We need a small powered ultrasonic scanning carriage for our own inspection crews, two a year. They check plate in areas of a plant where nobody can stay long, so they set it down on the plate with a pole and run it from our console. It should carry the probe along a line of at least 120 mm in 20 seconds or less, and stay where it stops with the power off. The plate can lie 4 mm below to 9 mm above where the unit stands, and slope by 8 degrees. The probe has to lie flat on it with 2 to 7 N. The operator also needs to hold it 5 mm clear of a flat plate, and tilt it 4 degrees each way to find the echo.

It has to work with the kit we own: a half-inch probe (12.7 mm, 20 long, Microdot socket; heavier ones go to 0.1 kg), a 14 mm camera that must see the probe, our wheel encoder with its 22 mm wheel, a water hose with an M5 female end, and a tether with a 16-way 3B plug. The pole clamps a 25 mm square, 20 high. The console holds the drivers and gives plus and minus 12 V and 5 V, 15 W in all.

With the head at either end, loose cables aside, it must fit in 300 x 180 x 250 mm and weigh under 2.5 kg. Crews push down on the pole with up to 100 N, and the camera will get 10 N bumps. If the carriage runs on into an end of its travel, the drive must stand 140 N without damage. Everything gets splashed. I'd like parts and shop time under 6,000 euros a unit.

**Design reasoning**

**What the job asks in numbers**

A 120 mm line in 20 s means 6 mm/s. The probe's drag is only a newton or two, but seals and cable loops add to it, so I allow 20 N for the scan. Three other loads shape the structure: 140 N at the ends of travel, 100 N down the pole and 10 N on the camera. If the unit rocks, two legs carry the pole's load, 50 N each.

**A bridge that stays inside 300 mm**

Two end plates, 203 mm apart inside, carry a top plate, a lead screw and a size 15 profile rail. The rail hangs base up and also ties the plates together. Two round bars would save about 0.25 kg, but they need bushes lined up over the whole span. The mass limit leaves room for the rail.

A gearmotor in line with the screw would add about 75 mm to one end and take the swept length past 300 mm. It therefore lies inside the bridge, 25 mm above the screw, with two gears outside the left plate. Bare, they could draw in a finger, which I don't accept, so a cover on the plate encloses them. The large wheel is 36 mm across and the plate only 30 mm wide; the slots this leaves behind the cover are 3.6 mm, too narrow for a finger. Two screws free the cover for greasing.

**A screw that holds by itself**

A belt would need a brake. A ball screw of this lead would run back, since its friction angle is below the 3° lead angle. A plain M10 x 1.5 screw in brass holds, since even greased, at a friction of 0.1, its friction angle is 6.6°, and the nut is simply tapped into its block, which also suits the price.

The gearhead turns at 137 rpm. Direct drive would give 3.4 mm/s, which is too slow, so a 70-tooth wheel drives a 30-tooth pinion: 137 x 70/30 x 1.5/60 = 8 mm/s. The gearhead's 0.22 N m becomes 0.094 N m at the screw. At 18% efficiency that is 2π x 0.094 x 0.18/0.0015 = 71 N, against the 20 N needed.

A flanged ball bearing at each end takes the thrust one way. Limit switches cut the motor first. Then a 3 mm dowel in the nut block meets the end plate, so no switch case takes load. At 140 N the dowel sees 20 MPa and the end plate, beside its bearing bore, under 30 MPa.

**Light pressure over an uneven plate**

The head hangs on two vertical rods, 30 mm apart, and slides 16 mm. This takes the probe from 5 mm below the legs' tips to 11 mm above. The head weighs about 3.5 N and the encoder's wheel carries about 1.2 N of it. Weight alone would leave some 2.3 N, and friction in the slide could take that below 2 N. Two soft springs, about 0.09 N/mm each, add 0.5 N at the lowest plate and 2.9 N at the highest.

The rods stand 19 mm in front of the probe. Each runs in two bronze bushes that span 32 mm, so the slide locks only at a friction of 32/(2 x 19) = 0.84.

**Tilting the probe, then letting go**

One lift motor and two tilt motors could aim the probe, but they would stay coupled during the scan and stop it from following the plate. Three small linear actuators with feet do both jobs. Feet down, they set height, roll and pitch. Feet up, they leave a free gimbal.

The left foot stands 84 mm from the right pair, and that pair is 73 mm apart. A tilt of 4° takes 5.9 and 5.1 mm of a 20 mm stroke. Together the feet carry under 8 N, and one actuator gives 30 N. The gimbal turns in polymer bushes, and dowels stop it at 10°.

An acetal shoe, 32 x 26 mm and flush with the probe's face, keeps the probe flat. A groove in it leads water from the M5 nozzle to the gap round the probe.

**Legs, pole and camera**

The four legs are 6 mm rods on 186 x 108 mm, wide enough for the raised feet to pass between them. With 50 N on a leg, its curved bracket sees 50 x 39/45.8 = 43 MPa. If the leg's tip also drags sideways with 15 N, that rises to 75 MPa, and the leg itself sees about as much. The top plate sees about 35 MPa at the grip's screws.

The camera looks at the probe from in front, on a bent 4.5 mm rod. A 10 N bump 124 mm from its clip gives 139 MPa.

**Made two at a time**

Nothing is cast or moulded. The frame, gear cover, yoke, ring, cradle and jack carriers are milled from aluminium 6061-T6, with pockets where mass is cheap to remove. Legs, posts, feet and lead screw are turned from stainless 303, and the guide rods are ground from 420. The slide's bushes are phosphor bronze. The socket strip is laser-cut. The camera's clip, stalk and sleeve are 304, so they weld. Inside corners carry radii for the cutter, and the yoke's two roll bores are made before it is hollowed out.

The gearmotor, rail, bearings, actuators, switches and connectors are bought. At this volume our own actuators would cost far more than three small catalogue ones.

**Cables across moving joints**

The 16-way socket sits in the top plate. Two smaller sockets on a strip serve the camera and the head. The head's cable ends in a splitter under the yoke, so apart from the water hose only thin leads cross the gimbal. The probe and the wheel encoder have their own cables to the instrument.

**Building and servicing it**

The nut goes on the screw first, then the bearings. The end plates slide over the bearings and are screwed to the rail. Only then do the carriage screws lock nut and plate, so the lead screw lines up its own nut. Shims under the nut set its height. Gears, legs and yoke follow, then the gimbal, built on the bench, the encoder, the camera, the top plate and the gears' cover. The motor, switches and actuators unplug, and the gimbal comes out with two pivot screws.

**Check against the brief**

- Line and time: met, 132 mm between the points where the limit switches trip, in 17 s.
- Hold with power off: met, a 3° lead angle against 6.6° of friction.
- Plate height: met under the head, −5 to +11 mm. Missed where a raised plate reaches under the camera, which clears only 8 mm. The camera must sit at least 3 mm higher, for 8 + 3 = 11 mm.
- Probe force: about 2.8 to 5.2 N by calculation, and 6.1 N with a 0.1 kg probe. Friction in the slide adds to this or takes from it, and only 0.9 and 0.8 N are left for that. To be tested, with other springs if it takes more.
- Slope of 8°: met for a local slope, with 10° of travel. Missed for a slope as wide as the head that rises to the front left, where the encoder's case touches at about 6°. It needs a longer arm on a higher pivot, to be worked out for 8° in every direction within the 30 mm of length left.
- Clearance and set tilt: met together. Feet 4 mm shorter would leave the middle of a probe set to 4° only 2 to 4 mm clear, depending on the direction. These give at least 2 + 4 = 6 mm, and 6 − 0.4 = 5.6 mm at the probe's low edge; raised, they still clear the plate by 20 − 6 − 4 = 10 mm. One at a time, they give 10 mm when level on a flat plate, roll +8° to −9° and pitch ±10°.
- Probe, camera, encoder, hose, tether and pole: they all fit, in bores of 12.75 and 14.1 mm and the encoder's slot, and on an M5 nipple, a 16-way 3B socket and a grip 25 mm square, 20 high. The camera is aimed at the probe, but the shoe and cradle hide most of it, so the view is to be tested. Before that the camera must move up and to the left, since raised where it is, it would have the gimbal ring in its way on a level plate. From there it can look over the ring at the 20 − 9 − 8 = 3 mm of probe that stand above shoe and cradle, on a rod that reaches no further than now.
- Power: met in running, 6 + 7.56 + 1 + 0.25 = 14.8 W. A motor stall would touch 15.7 W even with the actuators at rest, so the console limits its current to what 40 N takes, less than the 6 W counted here for 70 N.
- Size: met, about 270 x 154 x 221 mm of 300 x 180 x 250, with the head at both ends.
- Mass: met. The specification says 1.9 kg of the 2.5 allowed, with the size 15 guide. To be weighed.
- Pole, bump and end stop: met in the structure, with at most 75 MPa in aluminium, which yields at about 240, and 139 MPa in 304, which yields at about 205. Not shown for the gearhead, which sees 0.22 x 140/71 = 0.43 N m at 140 N. Its maker must allow that, or a stronger one is needed.
- Splashes: to be tested. The switches and the wheel encoder are sealed, but I have no such rating for the gearmotor, the camera, the actuators, the push-pull connectors and the small plugs. The gears and the rail are plain steel and must be kept greased.
- Price: not costed, so quotes must come before release. The tapped nut, catalogue actuators and absence of tooling serve it.

Some weak spots stay open. If the shoe catches on an edge with the head at its lowest, each newton puts about 7 MPa into the rods' thin tails. Around 50 N could bend them, and the motor can pull 70 N, or 140 N at a stall, so I set the console's current limit near 40 N, twice what the scan needs. The current for that must be found by a measured pull, as the 18% is an estimate. The raised feet pass the legs by an estimated 0.5 mm at full pitch and the left bracket by 0.75 mm. Far over in roll and pitch together, a right foot can touch the carriage. The legs must stand wider, the left foot lose some of the 1.8 mm of thread above its nut, and that touch be shown to need more than an 8° slope. The actuators give no position signal, so the operator jogs them by camera and echo. At the far left the encoder's cable is drawn round a leg, so its new mounting must lead it clear.

**Next steps**

The model that follows doesn't have the camera's and the encoder's changes yet, and these steps hold up its release:

1. Rework camera position, with its rod and cables, and encoder mounting.
2. Test the view.
3. Settle the feet's clearances, the gearhead, the probe force, the splash protection and the price.

design.py (build123d, millimetres) builds the pieces and their assembly, and ends with product, the parts list, where each made piece names the folder of its shop programs. Its other words: bodies: what moves as one, the first standing still; joins: how the copies of a body hold; joints: a tree, each at 0 in the pose drawn; after: joints that move first; holds_by: the pair that keeps a setting, or hand, or load; lifted: off the floor for this move; stops: copies that meet at the end of a range; couples: gears, screws, belts and cables; followers: pushed along until they touch; springs: their two ends; cables: drawn only; order: each copy with the way it comes from, and how far; show: about six seconds of the product at work; yearly: how many are made in a year; spec: the ratings, loads, sizes and flows of such a product; drives: what moves each axis; tools: tool points with their payload. Part 1 of 3:

FILE: design.py
"""Ultrasonic scanning carriage: a lead-screw bridge on four legs, with a sprung, gimballed probe head on three jacks."""
import copy
import math

from build123d import *


# ---- Threads and fits
FINE = {6: 0.5}
PITCH = {2: 0.4, 3: 0.5, 4: 0.7, 5: 0.8, 8: 1.25, 10: 1.5, **FINE}
CLEAR = {2: 2.4, 3: 3.4, 4: 4.5, 5: 5.5}
CAP_HEAD = {2: (3.8, 1.5), 3: (5.5, 2.5), 4: (7, 3), 5: (8.5, 4)}  # ISO 4762: head, key
SUNK_HEAD = {2: (4.48, 1.3), 3: (6.72, 2), 4: (8.96, 2.5)}  # ISO 10642: head, key
RUN_OUT = 3  # pitches drilled past a blind thread
LEAD_IN = 0.3
DOWEL_D, DOWEL_TIGHT, DOWEL_SLIP, DOWEL_IN, DOWEL_DEEP = 3, 2.99, 3.05, 4, 5
RUN_PLAY, SLIP, BOND = 0.04, 0.02, 0.03  # BOND: the gap for retaining compound

# ---- Bridge
BRIDGE_L, BRIDGE_W = 215, 30
TOP_T, END_T, END_H = 9, 6, 66
LEG_D, LEG_L, LEG_SEAT, LEG_THREAD = 6, 102, 1, 8
ARC_R, ARC_W, ARC_T, ARC_OUT, ARC_HALF, ARC_TIP_R = 125, 11, 5, 1, 58.5, 3
LEG_ANGLE = 25.6  # the legs stand wide enough for the raised feet to pass between them at full pitch
SPAN = BRIDGE_L - 2 * END_T
END_X = (BRIDGE_L - END_T) / 2
END_Z = LEG_L - LEG_SEAT + ARC_T
TOP_Z = END_Z + END_H
ARC_CENTRE = ARC_OUT - ARC_R
LEG_SPOTS = [(ARC_CENTRE + ARC_R * math.cos(math.radians(LEG_ANGLE)), s * ARC_R * math.sin(math.radians(LEG_ANGLE))) for s in (-1, 1)]
ARC_SCREWS, ARC_THREAD = [(0, -4.5), (0, 4.5)], 6
CORNER_Y, CORNER_THREAD = 11, 8.5
CORNER_SCREWS = [(s * END_X, t * CORNER_Y) for s in (-1, 1) for t in (-1, 1)]
TOP_DOWELS, DOWEL_SLOT = [(-END_X, 0), (END_X, 0)], 3.7  # the idle end's dowel stands in a slot, so the rail alone sets the span
CABLE_X, CABLE_HOLE = 50, 8.1
MAIN_X, MAIN_D, MAIN_FLATS, MAIN_FLANGE, MAIN_L = 82, 18, 16.5, 22, 23  # LEMO 3B panel socket, M18 x 1, shell 25 long
PANEL_PLAY = 0.2
CHANNEL_Y, CHANNEL_W, CHANNEL_DEEP, CHANNEL_X, CHANNEL_L = 9.5, 7, 6, -14, 166  # two channels lighten the plate, and one takes the switch wires

# ---- Grip and socket strip
STRIP_W, STRIP_L, STRIP_T, STRIP_R = 25, 102, 2, 2.5
GRIP_W, GRIP_H, GRIP_CORNER, GRIP_EYE, GRIP_EYE_Z = 25, 20, 3, 4, 15
GRIP_SCREWS, GRIP_THREAD, GRIP_SINK, GRIP_SINK_D = [(-7, 0), (7, 0)], 8.5, 4.2, 8
GRIP_DOWELS = [(0, -3.5), (0, 3.5)]
SOCKET_Y, SOCKET_D, SOCKET_FLATS, SOCKET_FLANGE, SOCKET_L = 37, 15, 13.5, 18, 16  # LEMO 2B panel socket, M15 x 1
PLUG_D, PLUG_NOSE, PLUG_NOSE_L, PLUG_L = 15, 12, 10, 35
STRIP_Z = TOP_Z + TOP_T

# ---- Scan drive
SCREW_D, SCREW_LEAD, SCREW_ROOT, ROOT_FLAT, SCREW_UP = 10, 1.5, 8.1, 0.3, 26  # M10 x 1.5 6g, pitch diameter 8.88
BEARING_BORE, BEARING_D, BEARING_W, BEARING_FLANGE, BEARING_LIP, BEARING_RACE = 8, 16, 5, 18, 1.1, 10.6  # F688ZZ
BEARING_SEAT = BEARING_D + 0.01  # H7: the plates slide on over the outer rings, and each flange takes the thrust one way
JOURNAL_D, JOURNAL_L, STUB_D, FLAT_DEEP = 8.005, 7, 6, 0.5  # k5 journals
BEARING_SHIM, SCREW_PLAY = 0.5, 0.05  # the shim behind the idle bearing is chosen to the rail's length, to leave this end play
SCREW_L = SPAN - BEARING_SHIM - SCREW_PLAY
MODULE, WHEEL_TEETH, PINION_TEETH, GEAR_W, BACKLASH = 0.5, 70, 30, 5, 0.04
HUB_D, HUB_L = 12, 5
GEAR_CENTRES = MODULE * (WHEEL_TEETH + PINION_TEETH) / 2
MOTOR_D, FLANGE_L, GEARHEAD_L, CAN_L, COUNTER_L = 24, 3, 34.5, 28.5, 6.5
MOTOR_PILOT, PILOT_L, MOTOR_PCD, MOTOR_SHAFT = 12, 2, 19, 4  # 24 mm planetary gearhead's face
PILOT_DEEP, SHAFT_HOLE = PILOT_L + 0.5, 8
MOTOR_SCREWS = [(MOTOR_PCD / 2 * math.sin(math.radians(a)), MOTOR_PCD / 2 * math.cos(math.radians(a))) for a in (90, 210, 330)]
SCREW_Z = END_Z + SCREW_UP
MOTOR_UP = SCREW_UP + GEAR_CENTRES
MOTOR_Z = END_Z + MOTOR_UP

# ---- Gear cover, in the drive plate's frame
COVER_OUT, COVER_DEEP, COVER_LIP, COVER_PLAY, COVER_DRAIN = 14, 12, 1, 0.6, 3
COVER_HALF, COVER_TOP, COVER_BEND, COVER_FOOT, COVER_LOW, COVER_R = 20.5, MOTOR_UP + 20.5, 42, 6, 15.5, 18
COVER_SCREWS = [(-10.5, 32.5), (10.5, 32.5)]  # between the bearing's bore and the wheel's rim

# ---- Size 15 profile rail and flanged block: 24 high, holes 38 x 30
RAIL_W, RAIL_H, RAIL_PITCH, RAIL_HOLE_X = 15, 14, 60, 15
RAIL_SCREW_UP, RAIL_DOWEL_UP = 10.5, 3.5
GUIDE_H, BLOCK_L, BLOCK_W, BLOCK_H, FLANGE_W, FLANGE_T, END_CAP_L, WIPER_L = 24, 44, 34, 19.4, 47, 7, 8, 1
WIPER_SCREWS = [(-11, 6), (11, 6)]
POST_X, POST_Y = 15, 19
POST_SPOTS = [(s * POST_X, t * POST_Y) for t in (-1, 1) for s in (-1, 1)]
SCAN_AT, SCAN_HALF = 14, 67  # from the middle to either stop
BLOCK_Z = END_Z + RAIL_H - GUIDE_H

# ---- Limit switches: the plunger trips after 0.6, and the carriage meets its stop after 1.4, with 0.8 left to the case
SWITCH_L, SWITCH_T, SWITCH_H, SWITCH_HOLES, SWITCH_HOLE_BACK = 12.8, 5.8, 6.5, 6.5, 5
SWITCH_UP, SWITCH_IN, SWITCH_THREAD, BUTTON_OFF, BUTTON_OUT = 12, 2.3, 5, 4, 2.2
NOTCH_L, NOTCH_R, BUTTON_D, BUTTON_L = 16, 1.5, 1.8, 3.6
TERMINALS, TERMINAL = (-5, 0, 5), (3, 0.5, 1.6)
GROOVE_W, GROOVE_DEEP, GROOVE_IN, GROOVE_TOP = 2, 2.1, 2, 52  # in the rear edge: keeps the switch's wire from the gears

# ---- Carriage
NUT_L, NUT_W, NUT_T = 40, 50, 15
NUT_POCKET_Y, NUT_POCKET_L, NUT_POCKET_W, NUT_POCKET_DEEP = 11.5, 30, 8, 13  # lightening
REAR_POCKET_L, REAR_POCKET_W, REAR_POCKET_R = 22, 15.5, 3.5  # lightening
SCAN_STOP_Y, SCAN_STOP_UP, SCAN_STOP_L = 10, 3, 20  # in each end of the nut block a dowel, chosen within 0.1 of its length, stands on a flat floor and meets the end plate
SCAN_STOP_IN = SCAN_STOP_L - (SPAN / 2 - SCAN_HALF - NUT_L / 2)
POST_D = 8
POST_SHIM = 0.3  # chosen from 0.1 to 0.5, to bring the nut to the screw's height
POST_BORE, POST_DEEP = 4.5, 11  # in the front posts, room for the guide rods' tails
POST_STUD, POST_THREAD, NUT_THREAD = 7.5, 7.5, 9
PLATE_W, PLATE_T, PLATE_CORNER = 47, 5, 3.5
PLATE_WINDOW, PLATE_WINDOW_R = (30, 22), 6  # lightening
NUT_Z = SCREW_Z - NUT_T / 2
POST_L = NUT_Z - POST_SHIM - BLOCK_Z - FLANGE_T
PLATE_Z = BLOCK_Z - PLATE_T
RELIEF = {4: (3, 1.5), 5: (3.8, 1.5), 6: (5.2, 1.5), 8: (6.3, 2)}  # thread relief: diameter, length

# ---- Camera
CLIP_FROM, CLIP_TO, CLIP_T, CLIP_TOP, CLIP_DROP, CLIP_CHAMFER = -9.5, 12.5, 2, 7, 14.5, 1
STALK_D, STALK_BEND, STALK_X, STALK_LAST = 4.5, 9, -7, 36
SLEEVE_D, SLEEVE_BORE, SLEEVE_L, CAMERA_D, CAMERA_L = 16, 14.1, 23, 14, 27
CAMERA_REAR, CAMERA_YAW, CAMERA_DIP = (-24, -92.5, 20), 18, 10
BOSS_AT, BOSS_D, BOSS_H, BOSS_SPIGOT, STALK_AT, STALK_ASIDE = 9, 7.5, 4, 5.8, 17, 2

# ---- Lift: each rod runs in a greased bush at either end of its tube, 32 over both at every height; its tail passes up through the block's flange
TUBE_D, TUBE_L = 8, 27
TUBE_BORE, VENT_D, VENT_UP = 6.5, 1.5, 19
ROD_D, ROD_SEAT, ROD_THREAD, TAIL_D, COLLAR_D, COLLAR_L = 5, 4, 6, 3.5, 6, 2
BUSH_L, UPPER_STUD, UPPER_SUNK = 4, 6, 0.2  # the upper bush screws the tube to the carriage plate, M6 x 0.5
ROD_SEATS = (ROD_D, ROD_D + 0.4)  # the right rod floats, and finds its tube before its screw is tightened
LIFT_DOWN, LIFT_UP = 9, 7  # the probe follows the work from 5 below the legs' tips to 11 above
SPRING_D, SPRING_WIRE, SPRING_COILS, SPRING_FREE, SPRING_POCKET, SPRING_SINK = 7.2, 0.45, 13, 28.5, 7.8, 2.5
HEAD_Z = 49
TUBE_Z = PLATE_Z - TUBE_L
ROD_Z = HEAD_Z - ROD_SEAT
ROD_L = TUBE_Z + BUSH_L + LIFT_DOWN - ROD_Z
UPPER_Z = ROD_Z + ROD_L + COLLAR_L + LIFT_UP
UPPER_L = PLATE_Z - UPPER_SUNK - UPPER_Z
TAIL_L = BLOCK_Z + LIFT_DOWN - ROD_Z - ROD_L - COLLAR_L
SPRING_L = TUBE_Z - HEAD_Z + SPRING_SINK

# ---- Head yoke and gimbal, about the point where roll and pitch cross
GIMBAL_ASIDE, GIMBAL_Z = 4, 17
GIMBAL_X = SCAN_AT + GIMBAL_ASIDE
YOKE_LEFT, YOKE_RIGHT, YOKE_HALF, YOKE_T, YOKE_EAR, YOKE_EAR_Y = -28.5, 17.5, 38, 6, -32.5, -21
YOKE_TOP = HEAD_Z - GIMBAL_Z
CHEEK_HALF, CHEEK_T, CHEEK_TIP_R = 15, 4, 7
CHEEK_LEAN = math.acos(CHEEK_TIP_R / CHEEK_HALF)
CHEEK_TIP = (CHEEK_TIP_R * math.cos(CHEEK_LEAN), -CHEEK_TIP_R * math.sin(CHEEK_LEAN))
WINDOW_X, WINDOW_Y, WINDOW_L, WINDOW_W, WINDOW_R = 2, -5.5, 24, 12, 2.5
YOKE_HOLES, YOKE_HOLE_D = [(-6, 8), (-6, -21)], 4.5
ROD_SPOTS = [(s * POST_X - GIMBAL_ASIDE, -POST_Y) for s in (-1, 1)]
ROLL_COLLAR, ROLL_COLLAR_L = 9, 6
ROLL_PIN, ROLL_BUSH, ROLL_HOLE, BUSH_LIP, END_PLAY, COLLAR_GAP = 7, 8, 5.2, 0.5, 0.1, 0.3
ROLL_STOP_X, ROLL_STOP_Z = 5, 6.5  # two dowels in the rear cheek, over the ring's arm, end the roll
RING_HALF, RING_T, RING_BACK, RING_FRONT, RING_R = YOKE_HALF - CHEEK_T - BUSH_LIP - END_PLAY, 8, -33.5, 7, 16
RING_ARM, RING_INSIDE, RING_INSIDE_R, RING_NOTCH, RING_NOTCH_W = 8, -19, 6, -29, 11
PITCH_PIN, PITCH_BUSH, PITCH_PIN_L, PITCH_THREAD = 5, 6, 14, 6  # a shoulder screw
STOP_Y, STOP_HOLE, STOP_DEEP = 8, 5.8, 3  # a dowel in the cradle, loose in a hole of the ring, ends the pitch
CRADLE_BACK, CRADLE_STEM, CRADLE_BAR, CRADLE_NOSE, CRADLE_NOSE_HALF, CRADLE_R = RING_INSIDE + BUSH_LIP + END_PLAY, 12, (10, 23.5), 36, 15, 3
CRADLE_FRONT, CRADLE_REAR = -33.5, 22  # under the yoke
PITCH_PILOT = RING_NOTCH - BUSH_LIP - END_PLAY + PITCH_PIN_L - CRADLE_BACK
PROBE_D, PROBE_BORE, PROBE_L, PROBE_GAP = 12.7, 12.75, 20, 4  # half-inch transducer
COAX_THREAD, COAX_THREAD_L, COAX_PLUG_D, COAX_PLUG_H, COAX_OUT, COAX_REACH, COAX_TURN = 4.8, 3, 6.5, 7, 5, 7, 240  # Microdot 10-32 socket and elbow plug
NOZZLE_X, NOZZLE_D, NOZZLE_H, NOZZLE_CONE, NOZZLE_TIP, NOZZLE_TIP_L, NOZZLE_BORE = 27.5, 13, 13, 2, 5, 2, 2
SEAL_CORD, SEAL_GAP, NOZZLE_SEAL, CAP_SEAL = 1.5, 1.2, 10, 6  # two O-rings, squeezed by a fifth
CAP_D, CAP_H, CAP_CONE, CAP_TIP, CAP_THREAD, CAP_DRILLED, NIPPLE_L = 8.5, 9, 1.5, 2, 5.5, 6.8, 4.5
# A shoe round the probe, flush with its face, keeps it flat; a groove in its tail leads the couplant from the nozzle to the gap round the probe
SHOE_L, SHOE_W, SHOE_R, SHOE_BORE, SHOE_CHAMFER, SHOE_TAIL_W, SHOE_PLAY = 32, 26, 5, 15, 1.5, 8, 0.3
SHOE_SCREWS, SHOE_SINK_D, SHOE_SINK, FEED_W, FEED_DEEP = [(-10, -7), (10, 7)], 6, 4, 2.5, 3
SOLE_Z = PROBE_GAP - GIMBAL_Z
PITCH_TILT = 2 * math.degrees(math.asin((STOP_HOLE - DOWEL_D) / (4 * STOP_Y)))
ROLL_TILT = math.degrees(math.acos((RING_T + DOWEL_D) / 2 / math.hypot(ROLL_STOP_X, ROLL_STOP_Z)) - math.atan2(ROLL_STOP_X, ROLL_STOP_Z))

# ---- Jacks: Actuonix PQ12, eyes 3 mm, 42 apart, stroke 20
JACK_L, JACK_W, JACK_T, JACK_NOSE, JACK_EYES, JACK_STROKE, JACK_OUT = 36.5, 21.5, 15, 6, 42, 20, 6
LUG_W, LUG_T, LUG_DROP, EYE_D = 6, 4, 3, 3
FOOT_D, FOOT_L, FOOT_TIP_R, FOOT_THREAD, FOOT_OFF = 4, 70.5, 1.5, 23, 12  # short enough to pass under the leg bracket when raised
CROSS_W, CROSS_H, CROSS_COLLAR, CROSS_REACH = 8, 9, 5, 6.5
CROSS_COLLAR_END = FOOT_OFF - LUG_T / 2 - 0.5
GUIDE_D, GUIDE_L, GUIDE_SPIGOT, GUIDE_BORE, GUIDE_FUNNEL, GUIDE_KEYWAY = 7, 9, 6, 4.1, 1, 3.3
RIGHT_JACK, LEFT_JACK = (30.5, 24.5, -6), (-41.5, 0, -4)  # the rear eyes
SLOT_L, SLOT_W, SLOT_R, LUG_SCREW_L, LUG_SCREW_IN, LUG_THREAD, KEY_HOLE = 9, 4.3, 1.5, 12, 7, 6, 3.1
BEAM_W, BEAM_T, BEAM_END, BEAM_NECK, BEAM_PAD, BEAM_PAD_Y = 12, 6, 4.5, 5, 16.5, 16.5
BEAM_Z = RIGHT_JACK[2] + LUG_DROP - BEAM_T
ARM_STEP = RING_BACK - 0.5
BEAM_SCREWS = [(20, -25), (20, 13)]
ARM_SCREWS, ARM_BAR, ARM_BAR_HALF, ARM_T, ARM_GROOVE = [(-23, -24), (-23, 24)], (-27, -19.5), 28, 4, 1.5

# ---- Wheel encoder, about the same point
HANGER_SCREWS = [(-29, -26), (-29, -34.5)]
HANGER_FROM, HANGER_TO, HANGER_Y, HANGER_T = -43, -25, (-43, -22.5), 3
HANGER_FOOT, HANGER_FOOT_Z, HANGER_FOOT_Y = -51, (-5, 8), -31
SWING_X, SWING_Z, SWING_PIN, SWING_PIN_L = -46, 1, 4, 10
SWING_L, SWING_TAIL, SWING_H, SWING_T, SWING_SLOT, SWING_SLOT_L, SWING_PLAY = 14.5, 6, 10, 6, 2, 4.5, 0.1
WHEEL_X, WHEEL_D, WHEEL_W = -23, 22, 5
OUTLET, OUTLET_L, OUTLET_NOTCH = (-16.5, -3, -7), 4, -20.5  # the cable's boot stands in a notch, and passes the leg by 13
COIL_R, COIL_WIRE, COIL_PITCH, COIL_TURNS, COIL_LEG, COIL_TAIL, COIL_FREE, PEG_D = 3, 0.7, 0.8, 3.35, 8, 10, -32, 2.5
PEG_L, PEG_OUT = 14, 2  # the peg's front end meets the hanger's foot, and ends the arm's way up; its rear end reaches well past the spring's leg
COIL_ASIDE = HANGER_FROM - SWING_X - COIL_R - COIL_WIRE / 2
COIL_OPEN = 360 * (COIL_TURNS % 1) - 90
PEG_SPOT = (COIL_ASIDE - (COIL_R + (COIL_WIRE + PEG_D) / 2) * math.sin(math.radians(COIL_OPEN)) - (COIL_LEG - 2) * math.cos(math.radians(COIL_OPEN)),
            -(COIL_R + (COIL_WIRE + PEG_D) / 2) * math.cos(math.radians(COIL_OPEN)) + (COIL_LEG - 2) * math.sin(math.radians(COIL_OPEN)))
TONGUE_X = -SWING_L + 2.3
SWING_UP = math.degrees(math.atan2(PEG_SPOT[1], -PEG_SPOT[0]) - math.acos((SWING_X - HANGER_FOOT + PEG_D / 2) / math.hypot(*PEG_SPOT)))
SWING_DOWN = math.degrees(math.asin((HANGER_FOOT_Z[1] - SWING_Z) / math.hypot(SWING_TAIL, SWING_H / 2)) - math.atan2(SWING_H / 2, SWING_TAIL))

# ---- Boots and cables
CORD_D, LEAD_D, WIRE_D, COAX_D = 3.2, 2, 1.8, 1.8
ELBOW_D, ELBOW_BORE, ELBOW_R, ELBOW_CUFF = 7.5, 4.6, 10.5, 11.5
HARNESS_D, HARNESS_BORE, HARNESS_R, HARNESS_DROP, HARNESS_RUN, HARNESS_TURN = 13, 11, 7.5, 1.5, 18.5, 201
HARNESS_CUFF = 10
SLEEVE_R, SLEEVE_RISE, SLEEVE_LEAN, SLEEVE_WAY = 42, 10.5, 24, 7
P_CLIP_X, P_CLIP_REACH, P_CLIP_W, P_CLIP_T, P_CLIP_THREAD = -19.5, 6.5, 7, 0.8, 5.5  # holds the upper end of the head cable's loop
COAX_CLIP = (-16, 9)  # its screw's tip comes through the yoke
# The head cable ends in a splitter under the yoke, so that only thin leads cross the gimbal
SPLICE_X, SPLICE_Y, SPLICE_L, SPLICE_W, SPLICE_H, SPLICE_ENTRY, SPLICE_THREAD = 1, -28, 14, 12, 13, (-1.5, -10), 3.6
SPLICE_SCREWS = [(0, -3), (0, 3)]
JACK_PLUG, MOTOR_PLUG = (5, 3.2, 7), (2, 7.6, 7)  # high, wide, long
PLUG_IN, PLUG_GRIP, KEY_RIB = 3, 0.02, 0.6
SPLICE_PORTS = [(-1, 3), (1, -3), (1, 3)]  # end and place across it, for the left, front and rear jack
MOTOR_PORT_TURN, MOTOR_PORT_R, MOTOR_PORT_L = 54, 13.2, 5  # the motor's socket
FRONT_ELBOW, REAR_ELBOW = (1, 52, 15, 32), (2.5, 80, 5, -15)  # rise, bend, run, heading

UP = (Align.CENTER, Align.CENTER, Align.MIN)
DOWN = (Align.CENTER, Align.CENTER, Align.MAX)


# ---- Features that many pieces share
def at(origin, z_dir=(0, 0, 1), x_dir=None):
    return Location(Plane(origin, x_dir=x_dir, z_dir=z_dir))


def spots(points, z, up=1):
    """Hole mouths on the face at height z that looks up (1) or down (-1)."""
    return Locations(*[at((x, y, z), (0, 0, up)) for x, y in points])


def outline(points, plane=Plane.XY, rounds=()):
    """A closed sketch; rounds lists (radius, indices of corners)."""
    with BuildSketch() as sketch:
        Polygon(*points, align=None)
        for radius, corners in rounds:
            fillet([v for v in sketch.vertices() if any(math.dist((v.X, v.Y), points[k]) < 1e-6 for k in corners)], radius)
    return plane * sketch.sketch


def half_section(*points):
    """Radius and height of a round piece, for revolve about Z."""
    return outline(points, Plane.XZ)


def slab(xs, ys, zs, mode=Mode.ADD):
    with Locations((min(xs), min(ys), min(zs))):
        Box(abs(xs[1] - xs[0]), abs(ys[1] - ys[0]), abs(zs[1] - zs[0]), align=Align.MIN, mode=mode)


def bore(d, depth, lead_in=0.0):
    Cylinder(d / 2, depth, align=DOWN, mode=Mode.SUBTRACT)
    if lead_in:
        Cone(d / 2, d / 2 + lead_in, lead_in, align=DOWN, mode=Mode.SUBTRACT)


def tapped(size, depth):
    bore(size, depth)
    bore(size - PITCH[size], depth + RUN_OUT * PITCH[size])


def countersunk(size, depth):
    bore(CLEAR[size], depth, (SUNK_HEAD[size][0] - CLEAR[size]) / 2)


def double_d(d, flats):
    with BuildSketch() as sketch:
        Circle(d / 2)
        Rectangle(flats, d, mode=Mode.INTERSECT)
    return sketch.sketch


def hexagon(across, z=0.0):
    with BuildSketch(Plane.XY.offset(z)) as sketch:
        RegularPolygon(across / 2, 6, major_radius=False)
    return sketch.sketch


def octagon(width, corner):
    with BuildSketch() as sketch:
        Rectangle(width, width)
        chamfer(sketch.vertices(), corner)
    return sketch.sketch


def stud(size, z, length):
    """Outline of a threaded end from its shoulder at z: relief, thread, chamfer."""
    neck, gap = RELIEF[size]
    r, cut = size / 2, 0.7 * PITCH[size]
    return [(neck / 2, z), (neck / 2, z + gap), (r, z + gap), (r, z + length - cut), (r - cut, z + length), (0, z + length)]


def tube_section(outer, inner, length, lead_in=LEAD_IN):
    r, c = outer / 2, lead_in
    return half_section((inner / 2, 0), (r - c, 0), (r, c), (r, length - c), (r - c, length), (inner / 2, length))


# ---- Bridge
def make_top_plate():
    with BuildPart() as part:
        Box(BRIDGE_L, BRIDGE_W, TOP_T, align=UP)
        with spots(CORNER_SCREWS, TOP_T):
            bore(CLEAR[4], TOP_T)
        with spots([(CABLE_X, 0)], TOP_T):
            bore(CABLE_HOLE, TOP_T, LEAD_IN)
        extrude(Pos(MAIN_X, 0) * double_d(MAIN_D + PANEL_PLAY, MAIN_FLATS + PANEL_PLAY), TOP_T, mode=Mode.SUBTRACT)
        with BuildSketch():
            with Locations((CHANNEL_X, -CHANNEL_Y), (CHANNEL_X, CHANNEL_Y)):
                SlotOverall(CHANNEL_L, CHANNEL_W)
        extrude(amount=CHANNEL_DEEP, mode=Mode.SUBTRACT)
        with spots(GRIP_SCREWS, 0, -1):
            CounterBoreHole(CLEAR[4] / 2, GRIP_SINK_D / 2, GRIP_SINK)
        with spots([(P_CLIP_X, 0)], 0, -1):
            tapped(3, P_CLIP_THREAD)
        with spots(TOP_DOWELS[:1], 0, -1):
            bore(DOWEL_SLIP, DOWEL_DEEP)
        with BuildSketch():
            with Locations(TOP_DOWELS[1]):
                SlotOverall(DOWEL_SLOT, DOWEL_SLIP)
        extrude(amount=DOWEL_DEEP, mode=Mode.SUBTRACT)
        with spots(GRIP_DOWELS, TOP_T):
            bore(DOWEL_TIGHT, DOWEL_DEEP)
    return part.part


def end_plate(rear, motor):
    """Lies on its outer face, the foot at y = 0; rear is the side (+1 or -1 in x) that faces away from the viewer."""
    half, floor = rear * BRIDGE_W / 2, rear * (BRIDGE_W / 2 - SWITCH_T)
    low, high = SWITCH_UP - NOTCH_L / 2, SWITCH_UP + NOTCH_L / 2
    with BuildPart() as part:
        extrude(outline([(-half, 0), (half, 0), (half, low), (floor, low), (floor, high), (half, high), (half, END_H), (-half, END_H)], rounds=[(NOTCH_R, (3, 4))]), END_T, dir=(0, 0, 1))
        with spots([(0, SCREW_UP)], END_T):
            bore(BEARING_SEAT, END_T)
            bore(BEARING_FLANGE + PANEL_PLAY, BEARING_LIP)
        with spots([(0, SCREW_UP)], END_T - BEARING_LIP):
            bore(BEARING_SEAT, LEAD_IN, LEAD_IN)
        with spots([(0, RAIL_SCREW_UP)], 0, -1):
            countersunk(4, END_T)
        with spots([(0, RAIL_DOWEL_UP)], END_T):
            bore(DOWEL_SLIP, DOWEL_IN)
        with Locations(*[at((s * CORNER_Y, END_H, END_T / 2), (0, 1, 0)) for s in (-1, 1)]):
            tapped(4, CORNER_THREAD)
        with Locations(at((0, END_H, END_T / 2), (0, 1, 0))):
            bore(DOWEL_TIGHT, DOWEL_DEEP)
        with Locations(*[at((y, 0, END_T / 2), (0, -1, 0)) for _, y in ARC_SCREWS]):
            tapped(3, ARC_THREAD)
        with Locations(*[at((floor, SWITCH_UP + s * SWITCH_HOLES / 2, END_T - SWITCH_IN), (rear, 0, 0)) for s in (-1, 1)]):
            tapped(2, SWITCH_THREAD)
        with BuildSketch(Plane.YZ.offset(half)):
            SlotCenterPoint(((high - GROOVE_W + GROOVE_TOP) / 2, GROOVE_IN), (GROOVE_TOP, GROOVE_IN), GROOVE_W)
        extrude(amount=-rear * GROOVE_DEEP, mode=Mode.SUBTRACT)
        if motor:
            with spots([(0, MOTOR_UP)], END_T):
                bore(MOTOR_PILOT + RUN_PLAY, PILOT_DEEP, LEAD_IN)
                bore(SHAFT_HOLE, END_T)
            with spots(COVER_SCREWS, 0, -1):
                tapped(3, END_T)
            with spots([(x, MOTOR_UP + y) for x, y in MOTOR_SCREWS], 0, -1):
                countersunk(2, END_T)
    return part.part


def make_drive_plate():
    return end_plate(1, True)


def make_idle_plate():
    return end_plate(-1, False)


def make_leg_bracket():
    with BuildPart() as part:
        with BuildSketch() as arc:
            with Locations((ARC_CENTRE, 0)):
                Circle(ARC_R + ARC_W / 2)
                Circle(ARC_R - ARC_W / 2, mode=Mode.SUBTRACT)
            Rectangle(ARC_R, 2 * ARC_HALF, mode=Mode.INTERSECT)
            fillet([v for v in arc.vertices() if abs(v.Y) > ARC_HALF - 1], ARC_TIP_R)
        extrude(amount=ARC_T)
        with spots(LEG_SPOTS, 0, -1):
            CounterBoreHole(CLEAR[3] / 2, (LEG_D + PANEL_PLAY) / 2, LEG_SEAT)
        with spots(ARC_SCREWS, 0, -1):
            countersunk(3, ARC_T)
    return part.part


def make_leg():
    with BuildPart() as part:
        revolve(tube_section(LEG_D, 0, LEG_L), Axis.Z)
        with spots([(0, 0)], LEG_L):
            tapped(3, LEG_THREAD)
    return part.part


def make_socket_strip():
    with BuildPart() as part:
        with BuildSketch():
            RectangleRounded(STRIP_W, STRIP_L, STRIP_R)
            with Locations((0, -SOCKET_Y), (0, SOCKET_Y)):
                add(double_d(SOCKET_D + PANEL_PLAY, SOCKET_FLATS + PANEL_PLAY), mode=Mode.SUBTRACT)
            with Locations(*GRIP_SCREWS):
                Circle(CLEAR[4] / 2, mode=Mode.SUBTRACT)
            with Locations(*GRIP_DOWELS):
                Circle(CLEAR[3] / 2, mode=Mode.SUBTRACT)
        extrude(amount=STRIP_T)
    return part.part


def make_grip_block():
    with BuildPart() as part:
        extrude(octagon(GRIP_W, GRIP_CORNER), GRIP_H)
        with spots(GRIP_SCREWS, 0, -1):
            tapped(4, GRIP_THREAD)
        with spots(GRIP_DOWELS, 0, -1):
            bore(DOWEL_SLIP, DOWEL_DEEP)
        with Locations(at((0, -GRIP_W / 2, GRIP_EYE_Z), (0, -1, 0))):
            bore(GRIP_EYE, GRIP_W)
    return part.part


# ---- Scan drive
def make_lead_screw():
    """Zero at the drive end's shoulder. The thread is built a few leads at a time."""
    leads, r, root, c = 9, SCREW_D / 2, SCREW_ROOT / 2, LEAD_IN
    mouth = ROOT_FLAT / 2 + (r + 0.1 - root) * math.tan(math.radians(30))
    step, stub = leads * SCREW_LEAD, JOURNAL_L + GEAR_W + HUB_L
    count, seat = int(SCREW_L // step), JOURNAL_D / 2
    with BuildPart() as groove:
        with BuildLine():
            Helix(SCREW_LEAD, SCREW_LEAD, r)
        sweep(half_section((root, -ROOT_FLAT / 2), (r + 0.1, -mouth), (r + 0.1, mouth), (root, ROOT_FLAT / 2)), is_frenet=True)

    def threaded(length):
        with BuildPart() as piece:
            Cylinder(r, length, rotation=(0, 0, 90), align=UP)
            with Locations(*[(0, 0, (k - 0.5) * SCREW_LEAD) for k in range(-1, math.ceil(length / SCREW_LEAD) + 1)]):
                add(groove.part, mode=Mode.SUBTRACT)
        return piece.part

    last = SCREW_L - (count - 1) * step
    with BuildPart() as drive_end:
        add(threaded(step))
        revolve(half_section((0, 0), (seat, 0), (seat, c - JOURNAL_L), (seat - c, -JOURNAL_L), ((STUB_D - SLIP) / 2, -JOURNAL_L),
                             ((STUB_D - SLIP) / 2, c - stub), ((STUB_D - SLIP) / 2 - c, -stub), (0, -stub)), Axis.Z)
        slab((STUB_D / 2 - FLAT_DEEP, STUB_D), (-STUB_D, STUB_D), (-stub, -JOURNAL_L - GEAR_W), Mode.SUBTRACT)
    with BuildPart() as idle_end:
        add(threaded(last))
        revolve(half_section((0, last), (seat, last), (seat, last + END_T - c), (seat - c, last + END_T), (0, last + END_T)), Axis.Z)
    middle = threaded(step).solid()
    with BuildPart() as part:
        add(drive_end.solid().fuse(*[copy.deepcopy(middle).move(Pos(0, 0, k * step)) for k in range(1, count - 1)], Pos(0, 0, SCREW_L - last) * idle_end.solid(), glue=True), clean=False)
    return part.part


def spur_gear(teeth, hole):
    """20 degree involute teeth, one of them on +X; a hub with a set screw on +X."""
    pitch_r = MODULE * teeth / 2
    base, root, tip = pitch_r * math.cos(math.radians(20)), pitch_r - 1.25 * MODULE, pitch_r + MODULE
    roll = lambda r: math.tan(a := math.acos(min(base / r, 1))) - a
    half = lambda r: (math.pi * MODULE / 2 - BACKLASH) / (2 * pitch_r) + roll(pitch_r) - roll(r)
    spot = lambda r, side: (r * math.cos(half(r)), side * r * math.sin(half(r)))
    with BuildSketch() as tooth:
        with BuildLine():
            for side in (-1, 1):
                ThreePointArc(*[spot(r, side) for r in (root - 0.05, pitch_r, tip)])
            for r in (root - 0.05, tip):
                Line(spot(r, -1), spot(r, 1))
        make_face()
    with BuildPart() as part:
        with BuildSketch():
            Circle(root)
            with PolarLocations(0, teeth):
                add(tooth.sketch)
        extrude(amount=GEAR_W)
        revolve(half_section((0, GEAR_W), (HUB_D / 2, GEAR_W), (HUB_D / 2, GEAR_W + HUB_L - LEAD_IN), (HUB_D / 2 - LEAD_IN, GEAR_W + HUB_L), (0, GEAR_W + HUB_L)), Axis.Z)
        with spots([(0, 0)], 0, -1):
            bore(hole, GEAR_W + HUB_L, LEAD_IN)
        with Locations(at((HUB_D / 2, 0, GEAR_W + HUB_L / 2), (1, 0, 0))):
            bore(3, HUB_D / 2)
    return part.part


def make_motor_wheel():
    return spur_gear(WHEEL_TEETH, MOTOR_SHAFT)


def make_screw_pinion():
    return spur_gear(PINION_TEETH, STUB_D)


def make_gear_cover():
    """In the drive plate's frame. Its sides reach a little past the plate's outer face, and water leaves at the bottom."""
    half, channel = COVER_HALF, BRIDGE_W / 2 + PANEL_PLAY
    with BuildPart() as part:
        extrude(outline([(-COVER_FOOT, COVER_LOW), (COVER_FOOT, COVER_LOW), (half, COVER_BEND), (half, COVER_TOP), (-half, COVER_TOP), (-half, COVER_BEND)],
                        Plane.XY.offset(-COVER_OUT), [(3, (0, 1, 2, 5)), (COVER_R, (3, 4))]), COVER_OUT + COVER_LIP, dir=(0, 0, 1))
        slab((-channel, channel), (0, COVER_TOP + 1), (0, COVER_LIP), Mode.SUBTRACT)
        for up, teeth in ((MOTOR_UP, WHEEL_TEETH), (SCREW_UP, PINION_TEETH)):
            with spots([(0, up)], COVER_LIP):
                bore(MODULE * (teeth + 2) + 2 * COVER_PLAY, COVER_LIP + COVER_DEEP)
        with spots(COVER_SCREWS, 0):
            bore(CLEAR[3], COVER_OUT)
        with Locations(at((0, COVER_LOW, -COVER_DEEP / 2), (0, -1, 0))):
            bore(COVER_DRAIN, 3)
    return part.part


# ---- Carriage
def make_nut_block():
    with BuildPart() as part:
        Box(NUT_L, NUT_W, NUT_T, align=UP)
        with Locations(at((NUT_L / 2, 0, NUT_T / 2), (1, 0, 0))):
            bore(SCREW_D, NUT_L)
        with BuildSketch():
            with Locations((0, -NUT_POCKET_Y)):
                SlotOverall(NUT_POCKET_L, NUT_POCKET_W)
            with Locations((0, NUT_POCKET_Y + (REAR_POCKET_W - NUT_POCKET_W) / 2)):
                RectangleRounded(REAR_POCKET_L, REAR_POCKET_W, REAR_POCKET_R)
        extrude(amount=NUT_POCKET_DEEP, mode=Mode.SUBTRACT)
        with Locations(*[at((s * NUT_L / 2, SCAN_STOP_Y, SCAN_STOP_UP), (s, 0, 0)) for s in (-1, 1)]):
            bore(DOWEL_SLIP, SCAN_STOP_IN)
        with spots(POST_SPOTS, 0, -1):
            tapped(4, NUT_THREAD)
        with Locations(at((0, -NUT_W / 2, NUT_T / 2), (0, -1, 0))):
            bore(4, NUT_W / 2 - NUT_POCKET_Y)
    return part.part


def post_section():
    r = POST_D / 2
    return half_section((0, 0), (r - LEAD_IN, 0), (r, LEAD_IN), (r, POST_L - LEAD_IN), (r - LEAD_IN, POST_L), *stud(4, POST_L, POST_STUD))


def make_post():
    """The rear pair: their screws clamp the carriage plate and the nut to the block's flange."""
    with BuildPart() as part:
        revolve(post_section(), Axis.Z)
        with spots([(0, 0)], 0, -1):
            tapped(4, POST_THREAD)
    return part.part


def make_front_post():
    with BuildPart() as part:
        revolve(post_section(), Axis.Z)
        with spots([(0, 0)], 0, -1):
            bore(POST_BORE, POST_DEEP, LEAD_IN)
    return part.part


def make_carriage_plate():
    with BuildPart() as part:
        extrude(octagon(PLATE_W, PLATE_CORNER), PLATE_T)
        with BuildSketch():
            RectangleRounded(*PLATE_WINDOW, PLATE_WINDOW_R)
        extrude(amount=PLATE_T, mode=Mode.SUBTRACT)
        with spots(POST_SPOTS[:2], PLATE_T):
            bore(UPPER_STUD, PLATE_T)
        with spots(POST_SPOTS[2:], PLATE_T):
            bore(CLEAR[4], PLATE_T)
    return part.part


def make_camera_clip():
    """Zero on the nut block's upper front edge."""
    with BuildPart() as part:
        extrude(outline([(0, 0), (CLIP_TOP, 0), (CLIP_TOP, CLIP_T), (-CLIP_T, CLIP_T), (-CLIP_T, -CLIP_DROP), (0, -CLIP_DROP)], Plane.YZ.offset(CLIP_FROM)), CLIP_TO - CLIP_FROM, dir=(1, 0, 0))
        chamfer(part.edges().filter_by(Axis.X).group_by(Axis.Z)[-1].sort_by(Axis.Y)[0], CLIP_CHAMFER)
        with Locations(at((0, -CLIP_T, -NUT_T / 2), (0, -1, 0))):
            bore(CLEAR[4], CLIP_T)
    return part.part


# The camera's frame on the carriage: z is its line of sight, x is up
CAMERA = Pos(CAMERA_REAR) * Rot(0, 0, -CAMERA_YAW) * Rot(-CAMERA_DIP, 0, 0) * at((0, 0, 0), (0, 1, 0), (0, 0, 1))
STALK_Y = -NUT_W / 2 - CLIP_T - STALK_D / 2
STALK_PATH = [(STALK_X, STALK_Y, 135), (STALK_X, STALK_Y, 118), (-2.5, -42, 79),
              *[tuple((CAMERA * Pos(SLEEVE_D / 2 + up, STALK_ASIDE, STALK_AT)).position) for up in (STALK_LAST, 0)]]


def make_camera_stalk():
    with BuildPart() as part:
        with BuildLine():
            FilletPolyline(*STALK_PATH, radius=STALK_BEND)
        with BuildSketch(Plane(STALK_PATH[0])):
            Circle(STALK_D / 2)
        sweep()
    return part.part


def make_camera_sleeve():
    with BuildPart() as part:
        revolve(tube_section(SLEEVE_D, SLEEVE_BORE, SLEEVE_L), Axis.Z)
        with Locations(at((SLEEVE_D / 2, 0, BOSS_AT), (1, 0, 0))):
            bore(BOSS_SPIGOT + PANEL_PLAY, SLEEVE_D / 2)
    return part.part


def make_camera_boss():
    r, wall = BOSS_D / 2, 0.8
    with BuildPart() as part:
        revolve(half_section((0, -wall), (BOSS_SPIGOT / 2, -wall), (BOSS_SPIGOT / 2, 0), (r, 0), (r, BOSS_H - LEAD_IN), (r - LEAD_IN, BOSS_H), (0, BOSS_H)), Axis.Z)
        Hole(2)
    return part.part


# ---- Lift
def make_guide_tube():
    with BuildPart() as part:
        revolve(tube_section(TUBE_D, TUBE_BORE, TUBE_L, 0.15), Axis.Z)
        with Locations(at((TUBE_D / 2, 0, VENT_UP), (1, 0, 0))):  # grease and tommy hole
            bore(VENT_D, TUBE_D)
    return part.part


def make_guide_bush():
    with BuildPart() as part:
        revolve(tube_section(TUBE_BORE - BOND, ROD_D, BUSH_L), Axis.Z)
    return part.part


def rod_outline(stock=0.0):
    """Radius and height of the rod's corners; stock is what the lathe leaves for grinding."""
    r, tail, collar, top = (ROD_D - RUN_PLAY) / 2 + stock, (TAIL_D - RUN_PLAY) / 2 + stock, COLLAR_D / 2, ROD_L + COLLAR_L
    return [(r - LEAD_IN - stock, 0), (r, LEAD_IN + stock), (r, ROD_L), (collar, ROD_L), (collar, top), (tail, top), (tail, top + TAIL_L - LEAD_IN - stock), (tail - LEAD_IN - stock, top + TAIL_L)]


def make_guide_rod():
    """Its collar is the lift's stop, against either bush."""
    with BuildPart() as part:
        revolve(half_section((0, 0), *rod_outline(), (0, ROD_L + COLLAR_L + TAIL_L)), Axis.Z)
        with spots([(0, 0)], 0, -1):
            tapped(3, ROD_THREAD)
    return part.part


def make_upper_bush():
    r = (TUBE_BORE - BOND) / 2
    with BuildPart() as part:
        revolve(half_section((0, 0), (r - LEAD_IN, 0), (r, LEAD_IN), (r, UPPER_L), *stud(UPPER_STUD, UPPER_L, PLATE_T)), Axis.Z)
        Hole(TAIL_D / 2)
    return part.part


def make_lift_spring():
    with BuildPart() as part:
        Cylinder(SPRING_D / 2, SPRING_L, align=UP)
        Hole(SPRING_D / 2 - SPRING_WIRE)
    return part.part


# ---- Head
def make_head_yoke():
    under, inner, corner = YOKE_TOP - YOKE_T, YOKE_HALF - CHEEK_T, YOKE_RIGHT - CHEEK_HALF
    left_tip = (-CHEEK_TIP[0], CHEEK_TIP[1])
    with BuildPart() as part:
        extrude(outline([(YOKE_EAR, -YOKE_HALF), (CHEEK_HALF, -YOKE_HALF), (YOKE_RIGHT, corner - YOKE_HALF), (YOKE_RIGHT, YOKE_HALF - corner), (CHEEK_HALF, YOKE_HALF), (YOKE_LEFT, YOKE_HALF),
                         (YOKE_LEFT, YOKE_EAR_Y + YOKE_LEFT - YOKE_EAR), (YOKE_EAR, YOKE_EAR_Y)], Plane.XY.offset(under), [(6, (6,))]), YOKE_T)
        with BuildSketch(Plane.XZ.offset(inner), Plane.XZ.offset(-YOKE_HALF)):
            with BuildLine():
                Polyline(CHEEK_TIP, (CHEEK_HALF, 0), (CHEEK_HALF, under), (-CHEEK_HALF, under), (-CHEEK_HALF, 0), left_tip)
                ThreePointArc(left_tip, (0, -CHEEK_TIP_R), CHEEK_TIP)
            make_face()
        extrude(amount=CHEEK_T)
        with Locations(*[at((0, s * YOKE_HALF, 0), (0, s, 0)) for s in (-1, 1)]):
            bore(ROLL_BUSH, CHEEK_T)
        with BuildSketch(Plane.XY.offset(under)):
            with Locations((WINDOW_X, WINDOW_Y)):
                RectangleRounded(WINDOW_L, WINDOW_W, WINDOW_R)
        extrude(amount=YOKE_T, mode=Mode.SUBTRACT)
        with spots(ROD_SPOTS, YOKE_TOP):
            bore(SPRING_POCKET, SPRING_SINK)
            bore(CLEAR[3], YOKE_T)
        for spot, seat in zip(ROD_SPOTS, ROD_SEATS):
            with spots([spot], YOKE_TOP):
                bore(seat, ROD_SEAT)
        with spots(YOKE_HOLES, YOKE_TOP):
            bore(YOKE_HOLE_D, YOKE_T)
        with spots([*HANGER_SCREWS, COAX_CLIP], YOKE_TOP):
            bore(3, YOKE_T)
        with spots([(SPLICE_X + x, SPLICE_Y + y) for x, y in SPLICE_SCREWS], under, -1):
            tapped(2, SPLICE_THREAD)
        with Locations(*[at((s * ROLL_STOP_X, YOKE_HALF, ROLL_STOP_Z), (0, 1, 0)) for s in (-1, 1)]):
            bore(DOWEL_TIGHT, CHEEK_T)
    return part.part


def make_pivot_sleeve():
    """Zero on the ring's side; its collar stands clear of the cheek."""
    r, neck, collar = (ROLL_PIN - RUN_PLAY) / 2, YOKE_HALF - RING_HALF + COLLAR_GAP, ROLL_COLLAR / 2
    with BuildPart() as part:
        revolve(half_section((0, 0), (r - LEAD_IN, 0), (r, LEAD_IN), (r, neck), (collar, neck), (collar, neck + ROLL_COLLAR_L - LEAD_IN), (collar - LEAD_IN, neck + ROLL_COLLAR_L), (0, neck + ROLL_COLLAR_L)), Axis.Z)
        Hole(ROLL_HOLE / 2)
    return part.part


def make_gimbal_ring():
    inner, notch = RING_HALF - RING_ARM, RING_NOTCH_W / 2 + 2
    front = [(RING_NOTCH, -notch), (RING_BACK, -notch), (RING_BACK, -RING_HALF), (RING_FRONT, -RING_HALF), (RING_FRONT, -inner), (RING_INSIDE, -inner)]
    with BuildPart() as part:
        extrude(outline(front + [(x, -y) for x, y in front[::-1]], rounds=[(2, (0, 11)), (RING_R, (2, 9)), (RING_INSIDE_R, (5, 6)), (2, (3, 4, 7, 8))]), RING_T / 2, both=True)
        with Locations(*[at((0, s * RING_HALF, 0), (0, s, 0)) for s in (-1, 1)]):
            bore(5, RING_ARM)
        with Locations(at((RING_NOTCH, 0, 0), (-1, 0, 0))):
            bore(PITCH_BUSH, RING_INSIDE - RING_NOTCH)
        with Locations(at((RING_INSIDE, STOP_Y, 0), (1, 0, 0))):
            bore(STOP_HOLE, STOP_DEEP)
        with spots(ARM_SCREWS, RING_T / 2):
            bore(CLEAR[3], RING_T)
    return part.part


def make_probe_cradle():
    back, bar = CRADLE_BAR
    with BuildPart() as part:
        extrude(outline([(CRADLE_BACK, -CRADLE_STEM), (back, -CRADLE_STEM), (back, CRADLE_FRONT), (bar, CRADLE_FRONT), (bar, -CRADLE_NOSE_HALF), (CRADLE_NOSE, -CRADLE_NOSE_HALF),
                         (CRADLE_NOSE, CRADLE_NOSE_HALF + 1), (bar, CRADLE_NOSE_HALF + 1), (bar, CRADLE_REAR), (back, CRADLE_REAR), (back, CRADLE_STEM), (CRADLE_BACK, CRADLE_STEM)],
                        rounds=[(CRADLE_R, (1, 4, 7, 10)), (2, (0, 5, 6, 11))]), RING_T / 2, both=True)
        with spots([(0, 0)], RING_T / 2):
            bore(PROBE_BORE, RING_T, LEAD_IN)
        with spots([(NOZZLE_X, 0)], RING_T / 2):
            bore(8, RING_T)
        with spots(BEAM_SCREWS, RING_T / 2):
            bore(CLEAR[3], RING_T)
        with spots(SHOE_SCREWS, RING_T / 2):
            bore(3, RING_T)
        with Locations(at((CRADLE_BACK, 0, 0), (-1, 0, 0))):
            bore(PITCH_PIN, PITCH_PILOT)
            bore(4, -CRADLE_BACK)
        with Locations(at((CRADLE_BACK, STOP_Y, 0), (-1, 0, 0))):
            bore(DOWEL_TIGHT, DOWEL_DEEP + 1)
        with Locations(at((0, -CRADLE_STEM, 0), (0, -1, 0))):  # the probe's screw, for a spanner from below
            bore(3, CRADLE_STEM)
    return part.part


def make_probe_shoe():
    top, half = -RING_T / 2, SHOE_TAIL_W / 2
    with BuildPart() as part:
        with BuildSketch(Plane.XY.offset(SOLE_Z)):
            RectangleRounded(SHOE_L, SHOE_W, SHOE_R)
        extrude(amount=top - SOLE_Z)
        chamfer(part.edges().group_by(Axis.Z)[0], SHOE_CHAMFER)
        with BuildSketch(Plane.XY.offset(BEAM_Z)) as plan:
            RectangleRounded(SHOE_L, SHOE_W, SHOE_R)
            SlotCenterPoint((NOZZLE_X / 2, 0), (NOZZLE_X, 0), SHOE_TAIL_W)
            fillet([v for v in plan.vertices() if math.dist((v.X, abs(v.Y)), (SHOE_L / 2, half)) < 1e-6], CRADLE_R)
        extrude(amount=top - BEAM_Z)
        with spots([(0, 0)], top):
            bore(SHOE_BORE, top - SOLE_Z)
        with BuildSketch(Plane.XY.offset(top)):
            SlotCenterPoint((NOZZLE_X / 2, 0), (NOZZLE_X, 0), FEED_W)
        extrude(amount=-FEED_DEEP, mode=Mode.SUBTRACT)
        with spots([(NOZZLE_X, 0)], top):
            bore(NOZZLE_TIP + 0.1, FEED_DEEP)
        with spots(SHOE_SCREWS, SOLE_Z, -1):
            CounterBoreHole(CLEAR[3] / 2, SHOE_SINK_D / 2, SHOE_SINK)
    return part.part


def jack_seat(place, depth):
    """Slot for an actuator's lug, the hole of its screw, and the seat of the foot's guide. place: on the lug's eye, the foot toward -Y."""
    with BuildSketch() as slot:
        RectangleRounded(SLOT_L, SLOT_W, SLOT_R)
    extrude(place * Pos(0, 0, LUG_DROP) * slot.sketch, -depth, mode=Mode.SUBTRACT)
    with Locations(place * Pos(0, -FOOT_OFF, LUG_DROP)):
        bore(GUIDE_SPIGOT, depth)
    with Locations(place * at((0, -FOOT_OFF - BEAM_END, 0), (0, -1, 0))):
        bore(KEY_HOLE, BEAM_END + FOOT_OFF)
    with Locations(place * at((0, SLOT_W / 2, 0), (0, -1, 0))):
        tapped(3, LUG_THREAD)


def jack_nose(place):
    """Plan of the tapered end that carries a foot's guide."""
    half, long = BEAM_W / 2, FOOT_OFF - BEAM_NECK
    angle = math.atan2(long, half) - math.acos(BEAM_END / math.hypot(half, long))
    x, y = BEAM_END * math.cos(angle), BEAM_END * math.sin(angle)
    with BuildSketch() as sketch:
        with Locations((0, -FOOT_OFF)):
            Circle(BEAM_END)
            Polygon((-x, y), (x, y), (half, long), (-half, long), align=None)
    return place * sketch.sketch


def make_jack_beam():
    """It lies under the cradle, round the shoe's tail; the two jacks' seats stand a little higher."""
    x, y, z = RIGHT_JACK
    left, right, end, top, gap = x - BEAM_W / 2, x + BEAM_W / 2, y + BEAM_NECK, -RING_T / 2, SHOE_TAIL_W / 2 + SHOE_PLAY
    seats = [Pos(x, side * y, z) * Rot(0, 0, 90 + 90 * side) for side in (-1, 1)]
    with BuildPart() as part:
        extrude(outline([(BEAM_PAD, -end), (right, -end), (right, end), (left, end), (left, BEAM_PAD_Y), (BEAM_PAD, BEAM_PAD_Y), (BEAM_PAD, gap), (NOZZLE_X, gap), (NOZZLE_X, -gap), (BEAM_PAD, -gap)],
                        Plane.XY.offset(BEAM_Z), [(CRADLE_R, (0, 4, 5, 6, 9))]), top - BEAM_Z)
        with spots([(NOZZLE_X, 0)], top):
            bore(2 * gap, top - BEAM_Z)
        for place in seats:
            floor, inner = place * Pos(0, 0, BEAM_Z - z), y - BEAM_PAD_Y
            extrude(jack_nose(floor), BEAM_T)
            extrude(floor * outline([(-BEAM_W / 2, -BEAM_NECK), (BEAM_W / 2, -BEAM_NECK), (BEAM_W / 2, inner), (-BEAM_W / 2, inner)], rounds=[(CRADLE_R, (2, 3))]), BEAM_T)
        fillet(part.edges().filter_by(Axis.Z).sort_by_distance((left, -end, BEAM_Z))[0], CRADLE_R)
        for place in seats:
            jack_seat(place, BEAM_T)
        with spots(BEAM_SCREWS, top):
            bore(3, top - BEAM_Z)
    return part.part

def make_jack_arm():
    x, _, z = LEFT_JACK
    half, end, floor, (back, bar) = BEAM_W / 2, x - BEAM_NECK, -RING_T / 2 - ARM_T, ARM_BAR
    seat, high = Pos(LEFT_JACK) * Rot(0, 0, -90), z + LUG_DROP - floor
    with BuildPart() as part:
        extrude(outline([(end, -half), (back, -half), (back, -ARM_BAR_HALF), (bar, -ARM_BAR_HALF), (bar, ARM_BAR_HALF), (back, ARM_BAR_HALF), (back, half), (end, half)], Plane.XY.offset(floor),
                        [(CRADLE_R, (1, 2, 3, 4, 5, 6))]), high)
        extrude(jack_nose(seat * Pos(0, 0, floor - z)), high)
        slab((ARM_STEP, 0), (-RING_HALF, RING_HALF), (-RING_T / 2, 0), Mode.SUBTRACT)
        slab((ARM_STEP, 0), (-half - CRADLE_R, half + CRADLE_R), (-RING_T / 2 - ARM_GROOVE, 0), Mode.SUBTRACT)
        jack_seat(seat, high)
        with spots(ARM_SCREWS, -RING_T / 2):
            bore(3, ARM_T)
    return part.part


def make_foot_guide():
    """Zero on its shoulder; the spigot points to -Z. A raised foot's tip stays in it, below the funnel; with the foot out, the lug's screw goes in and out through the cross hole, and a rod through both clocks the guide while it is bonded."""
    r, spigot, top = GUIDE_D / 2, (GUIDE_SPIGOT - BOND) / 2, GUIDE_L - BEAM_T
    with BuildPart() as part:
        revolve(half_section((0, -BEAM_T), (spigot - LEAD_IN, -BEAM_T), (spigot, LEAD_IN - BEAM_T), (spigot, 0), (r, 0), (r, top), (0, top)), Axis.Z)
        with spots([(0, 0)], top):
            bore(GUIDE_BORE, GUIDE_L, GUIDE_FUNNEL)
        with Locations(at((0, -r, -LUG_DROP), (0, -1, 0))):
            bore(GUIDE_KEYWAY, GUIDE_D)
    return part.part


def make_foot():
    r = FOOT_D / 2
    with BuildPart() as part:
        revolve(half_section((0, 0), (r, 0), (r, FOOT_L - 0.5), (r - 0.5, FOOT_L), (0, FOOT_L)), Axis.Z)
        fillet(part.edges().group_by(Axis.Z)[0], FOOT_TIP_R)
    return part.part


def make_foot_block():
    """Zero on the foot's axis, which is Y; the pin points to +Z, and is knurled where the actuator's eye grips it."""
    with BuildPart() as part:
        Box(CROSS_W, CROSS_H, CROSS_W)
        chamfer(part.edges().filter_by(Axis.Z), 0.5)
        Cylinder(CROSS_COLLAR / 2, CROSS_COLLAR_END, align=UP)
        Cylinder(EYE_D / 2, FOOT_OFF + CROSS_REACH, align=UP)
        chamfer(part.edges().group_by(Axis.Z)[-1], LEAD_IN)
        with Locations(at((0, CROSS_H / 2, 0), (0, 1, 0))):
            bore(FOOT_D, CROSS_H)
    return part.part


def make_couplant_nozzle():
    """Zero on its shoulder; the M8 spigot and the spout point to -Z. A collar at each end carries an O-ring."""
    r, tip, (neck, gap) = NOZZLE_D / 2, NOZZLE_TIP / 2, RELIEF[8]
    low, high = 0.5 - RING_T, NOZZLE_H - SEAL_GAP
    with BuildPart() as part:
        revolve(half_section((0, low - NOZZLE_TIP_L), (tip - LEAD_IN, low - NOZZLE_TIP_L), (tip, low - NOZZLE_TIP_L + LEAD_IN), (tip, low), (3.2, low), (4, low + 0.8), (4, -gap), (neck / 2, -gap), (neck / 2, 0),
                             (NOZZLE_SEAL / 2, 0), (NOZZLE_SEAL / 2, SEAL_GAP), (r, SEAL_GAP), (r, high - NOZZLE_CONE), (r - NOZZLE_CONE, high), (CAP_SEAL / 2, high), (CAP_SEAL / 2, NOZZLE_H),
                             *stud(5, NOZZLE_H, NIPPLE_L)), Axis.Z)
        Hole(NOZZLE_BORE / 2)
    return part.part


def make_nozzle_cap():
    r = CAP_D / 2
    with BuildPart() as part:
        revolve(half_section((0, 0), (r - 0.1, 0), (r, 0.1), (r, CAP_H - CAP_CONE), (CAP_TIP / 2, CAP_H), (0, CAP_H)), Axis.Z)
        with spots([(0, 0)], 0, -1):
            bore(5, CAP_THREAD)
            bore(5 - PITCH[5], CAP_DRILLED)
    return part.part


# ---- Wheel encoder
def make_encoder_hanger():
    web, (low, high), (front, rear) = HANGER_FROM + HANGER_T, HANGER_FOOT_Z, HANGER_Y
    with BuildPart() as part:
        extrude(outline([(HANGER_FOOT, low), (web, low), (web, YOKE_TOP), (HANGER_TO, YOKE_TOP), (HANGER_TO, YOKE_TOP + HANGER_T), (HANGER_FROM, YOKE_TOP + HANGER_T), (HANGER_FROM, high), (HANGER_FOOT, high)],
                        Plane.XZ.offset(-rear)), rear - front, dir=(0, -1, 0))
        slab((HANGER_FOOT, web), (HANGER_FOOT_Y, rear), (low, high), Mode.SUBTRACT)
        with spots(HANGER_SCREWS, YOKE_TOP + HANGER_T):
            bore(CLEAR[3], HANGER_T)
        with Locations(at((SWING_X, HANGER_FOOT_Y, SWING_Z), (0, 1, 0))):
            bore(3, HANGER_FOOT_Y - front)
    return part.part


def make_encoder_arm():
    """Zero on the pivot, in its front face."""
    with BuildPart() as part:
        extrude(outline([(-SWING_L, -SWING_H / 2), (SWING_TAIL - 3, -SWING_H / 2), (SWING_TAIL, 3 - SWING_H / 2), (SWING_TAIL, SWING_H / 2), (-SWING_L, SWING_H / 2)], Plane.XZ), SWING_T, dir=(0, 1, 0))
        slab((-SWING_L, SWING_SLOT_L - SWING_L), ((SWING_T - SWING_SLOT) / 2, (SWING_T + SWING_SLOT) / 2), (-SWING_H, SWING_H), Mode.SUBTRACT)
        with Locations(at((0, SWING_T, 0), (0, 1, 0))):
            bore(SWING_PIN + RUN_PLAY, SWING_T, LEAD_IN)
        with Locations(at((PEG_SPOT[0], SWING_T, PEG_SPOT[1]), (0, 1, 0))):
            bore(PEG_D + BOND, SWING_T)
        with Locations(at((TONGUE_X, 0, 0), (0, -1, 0))):
            bore(2, SWING_T)
            bore(CLEAR[2], SWING_T / 2)
    return part.part
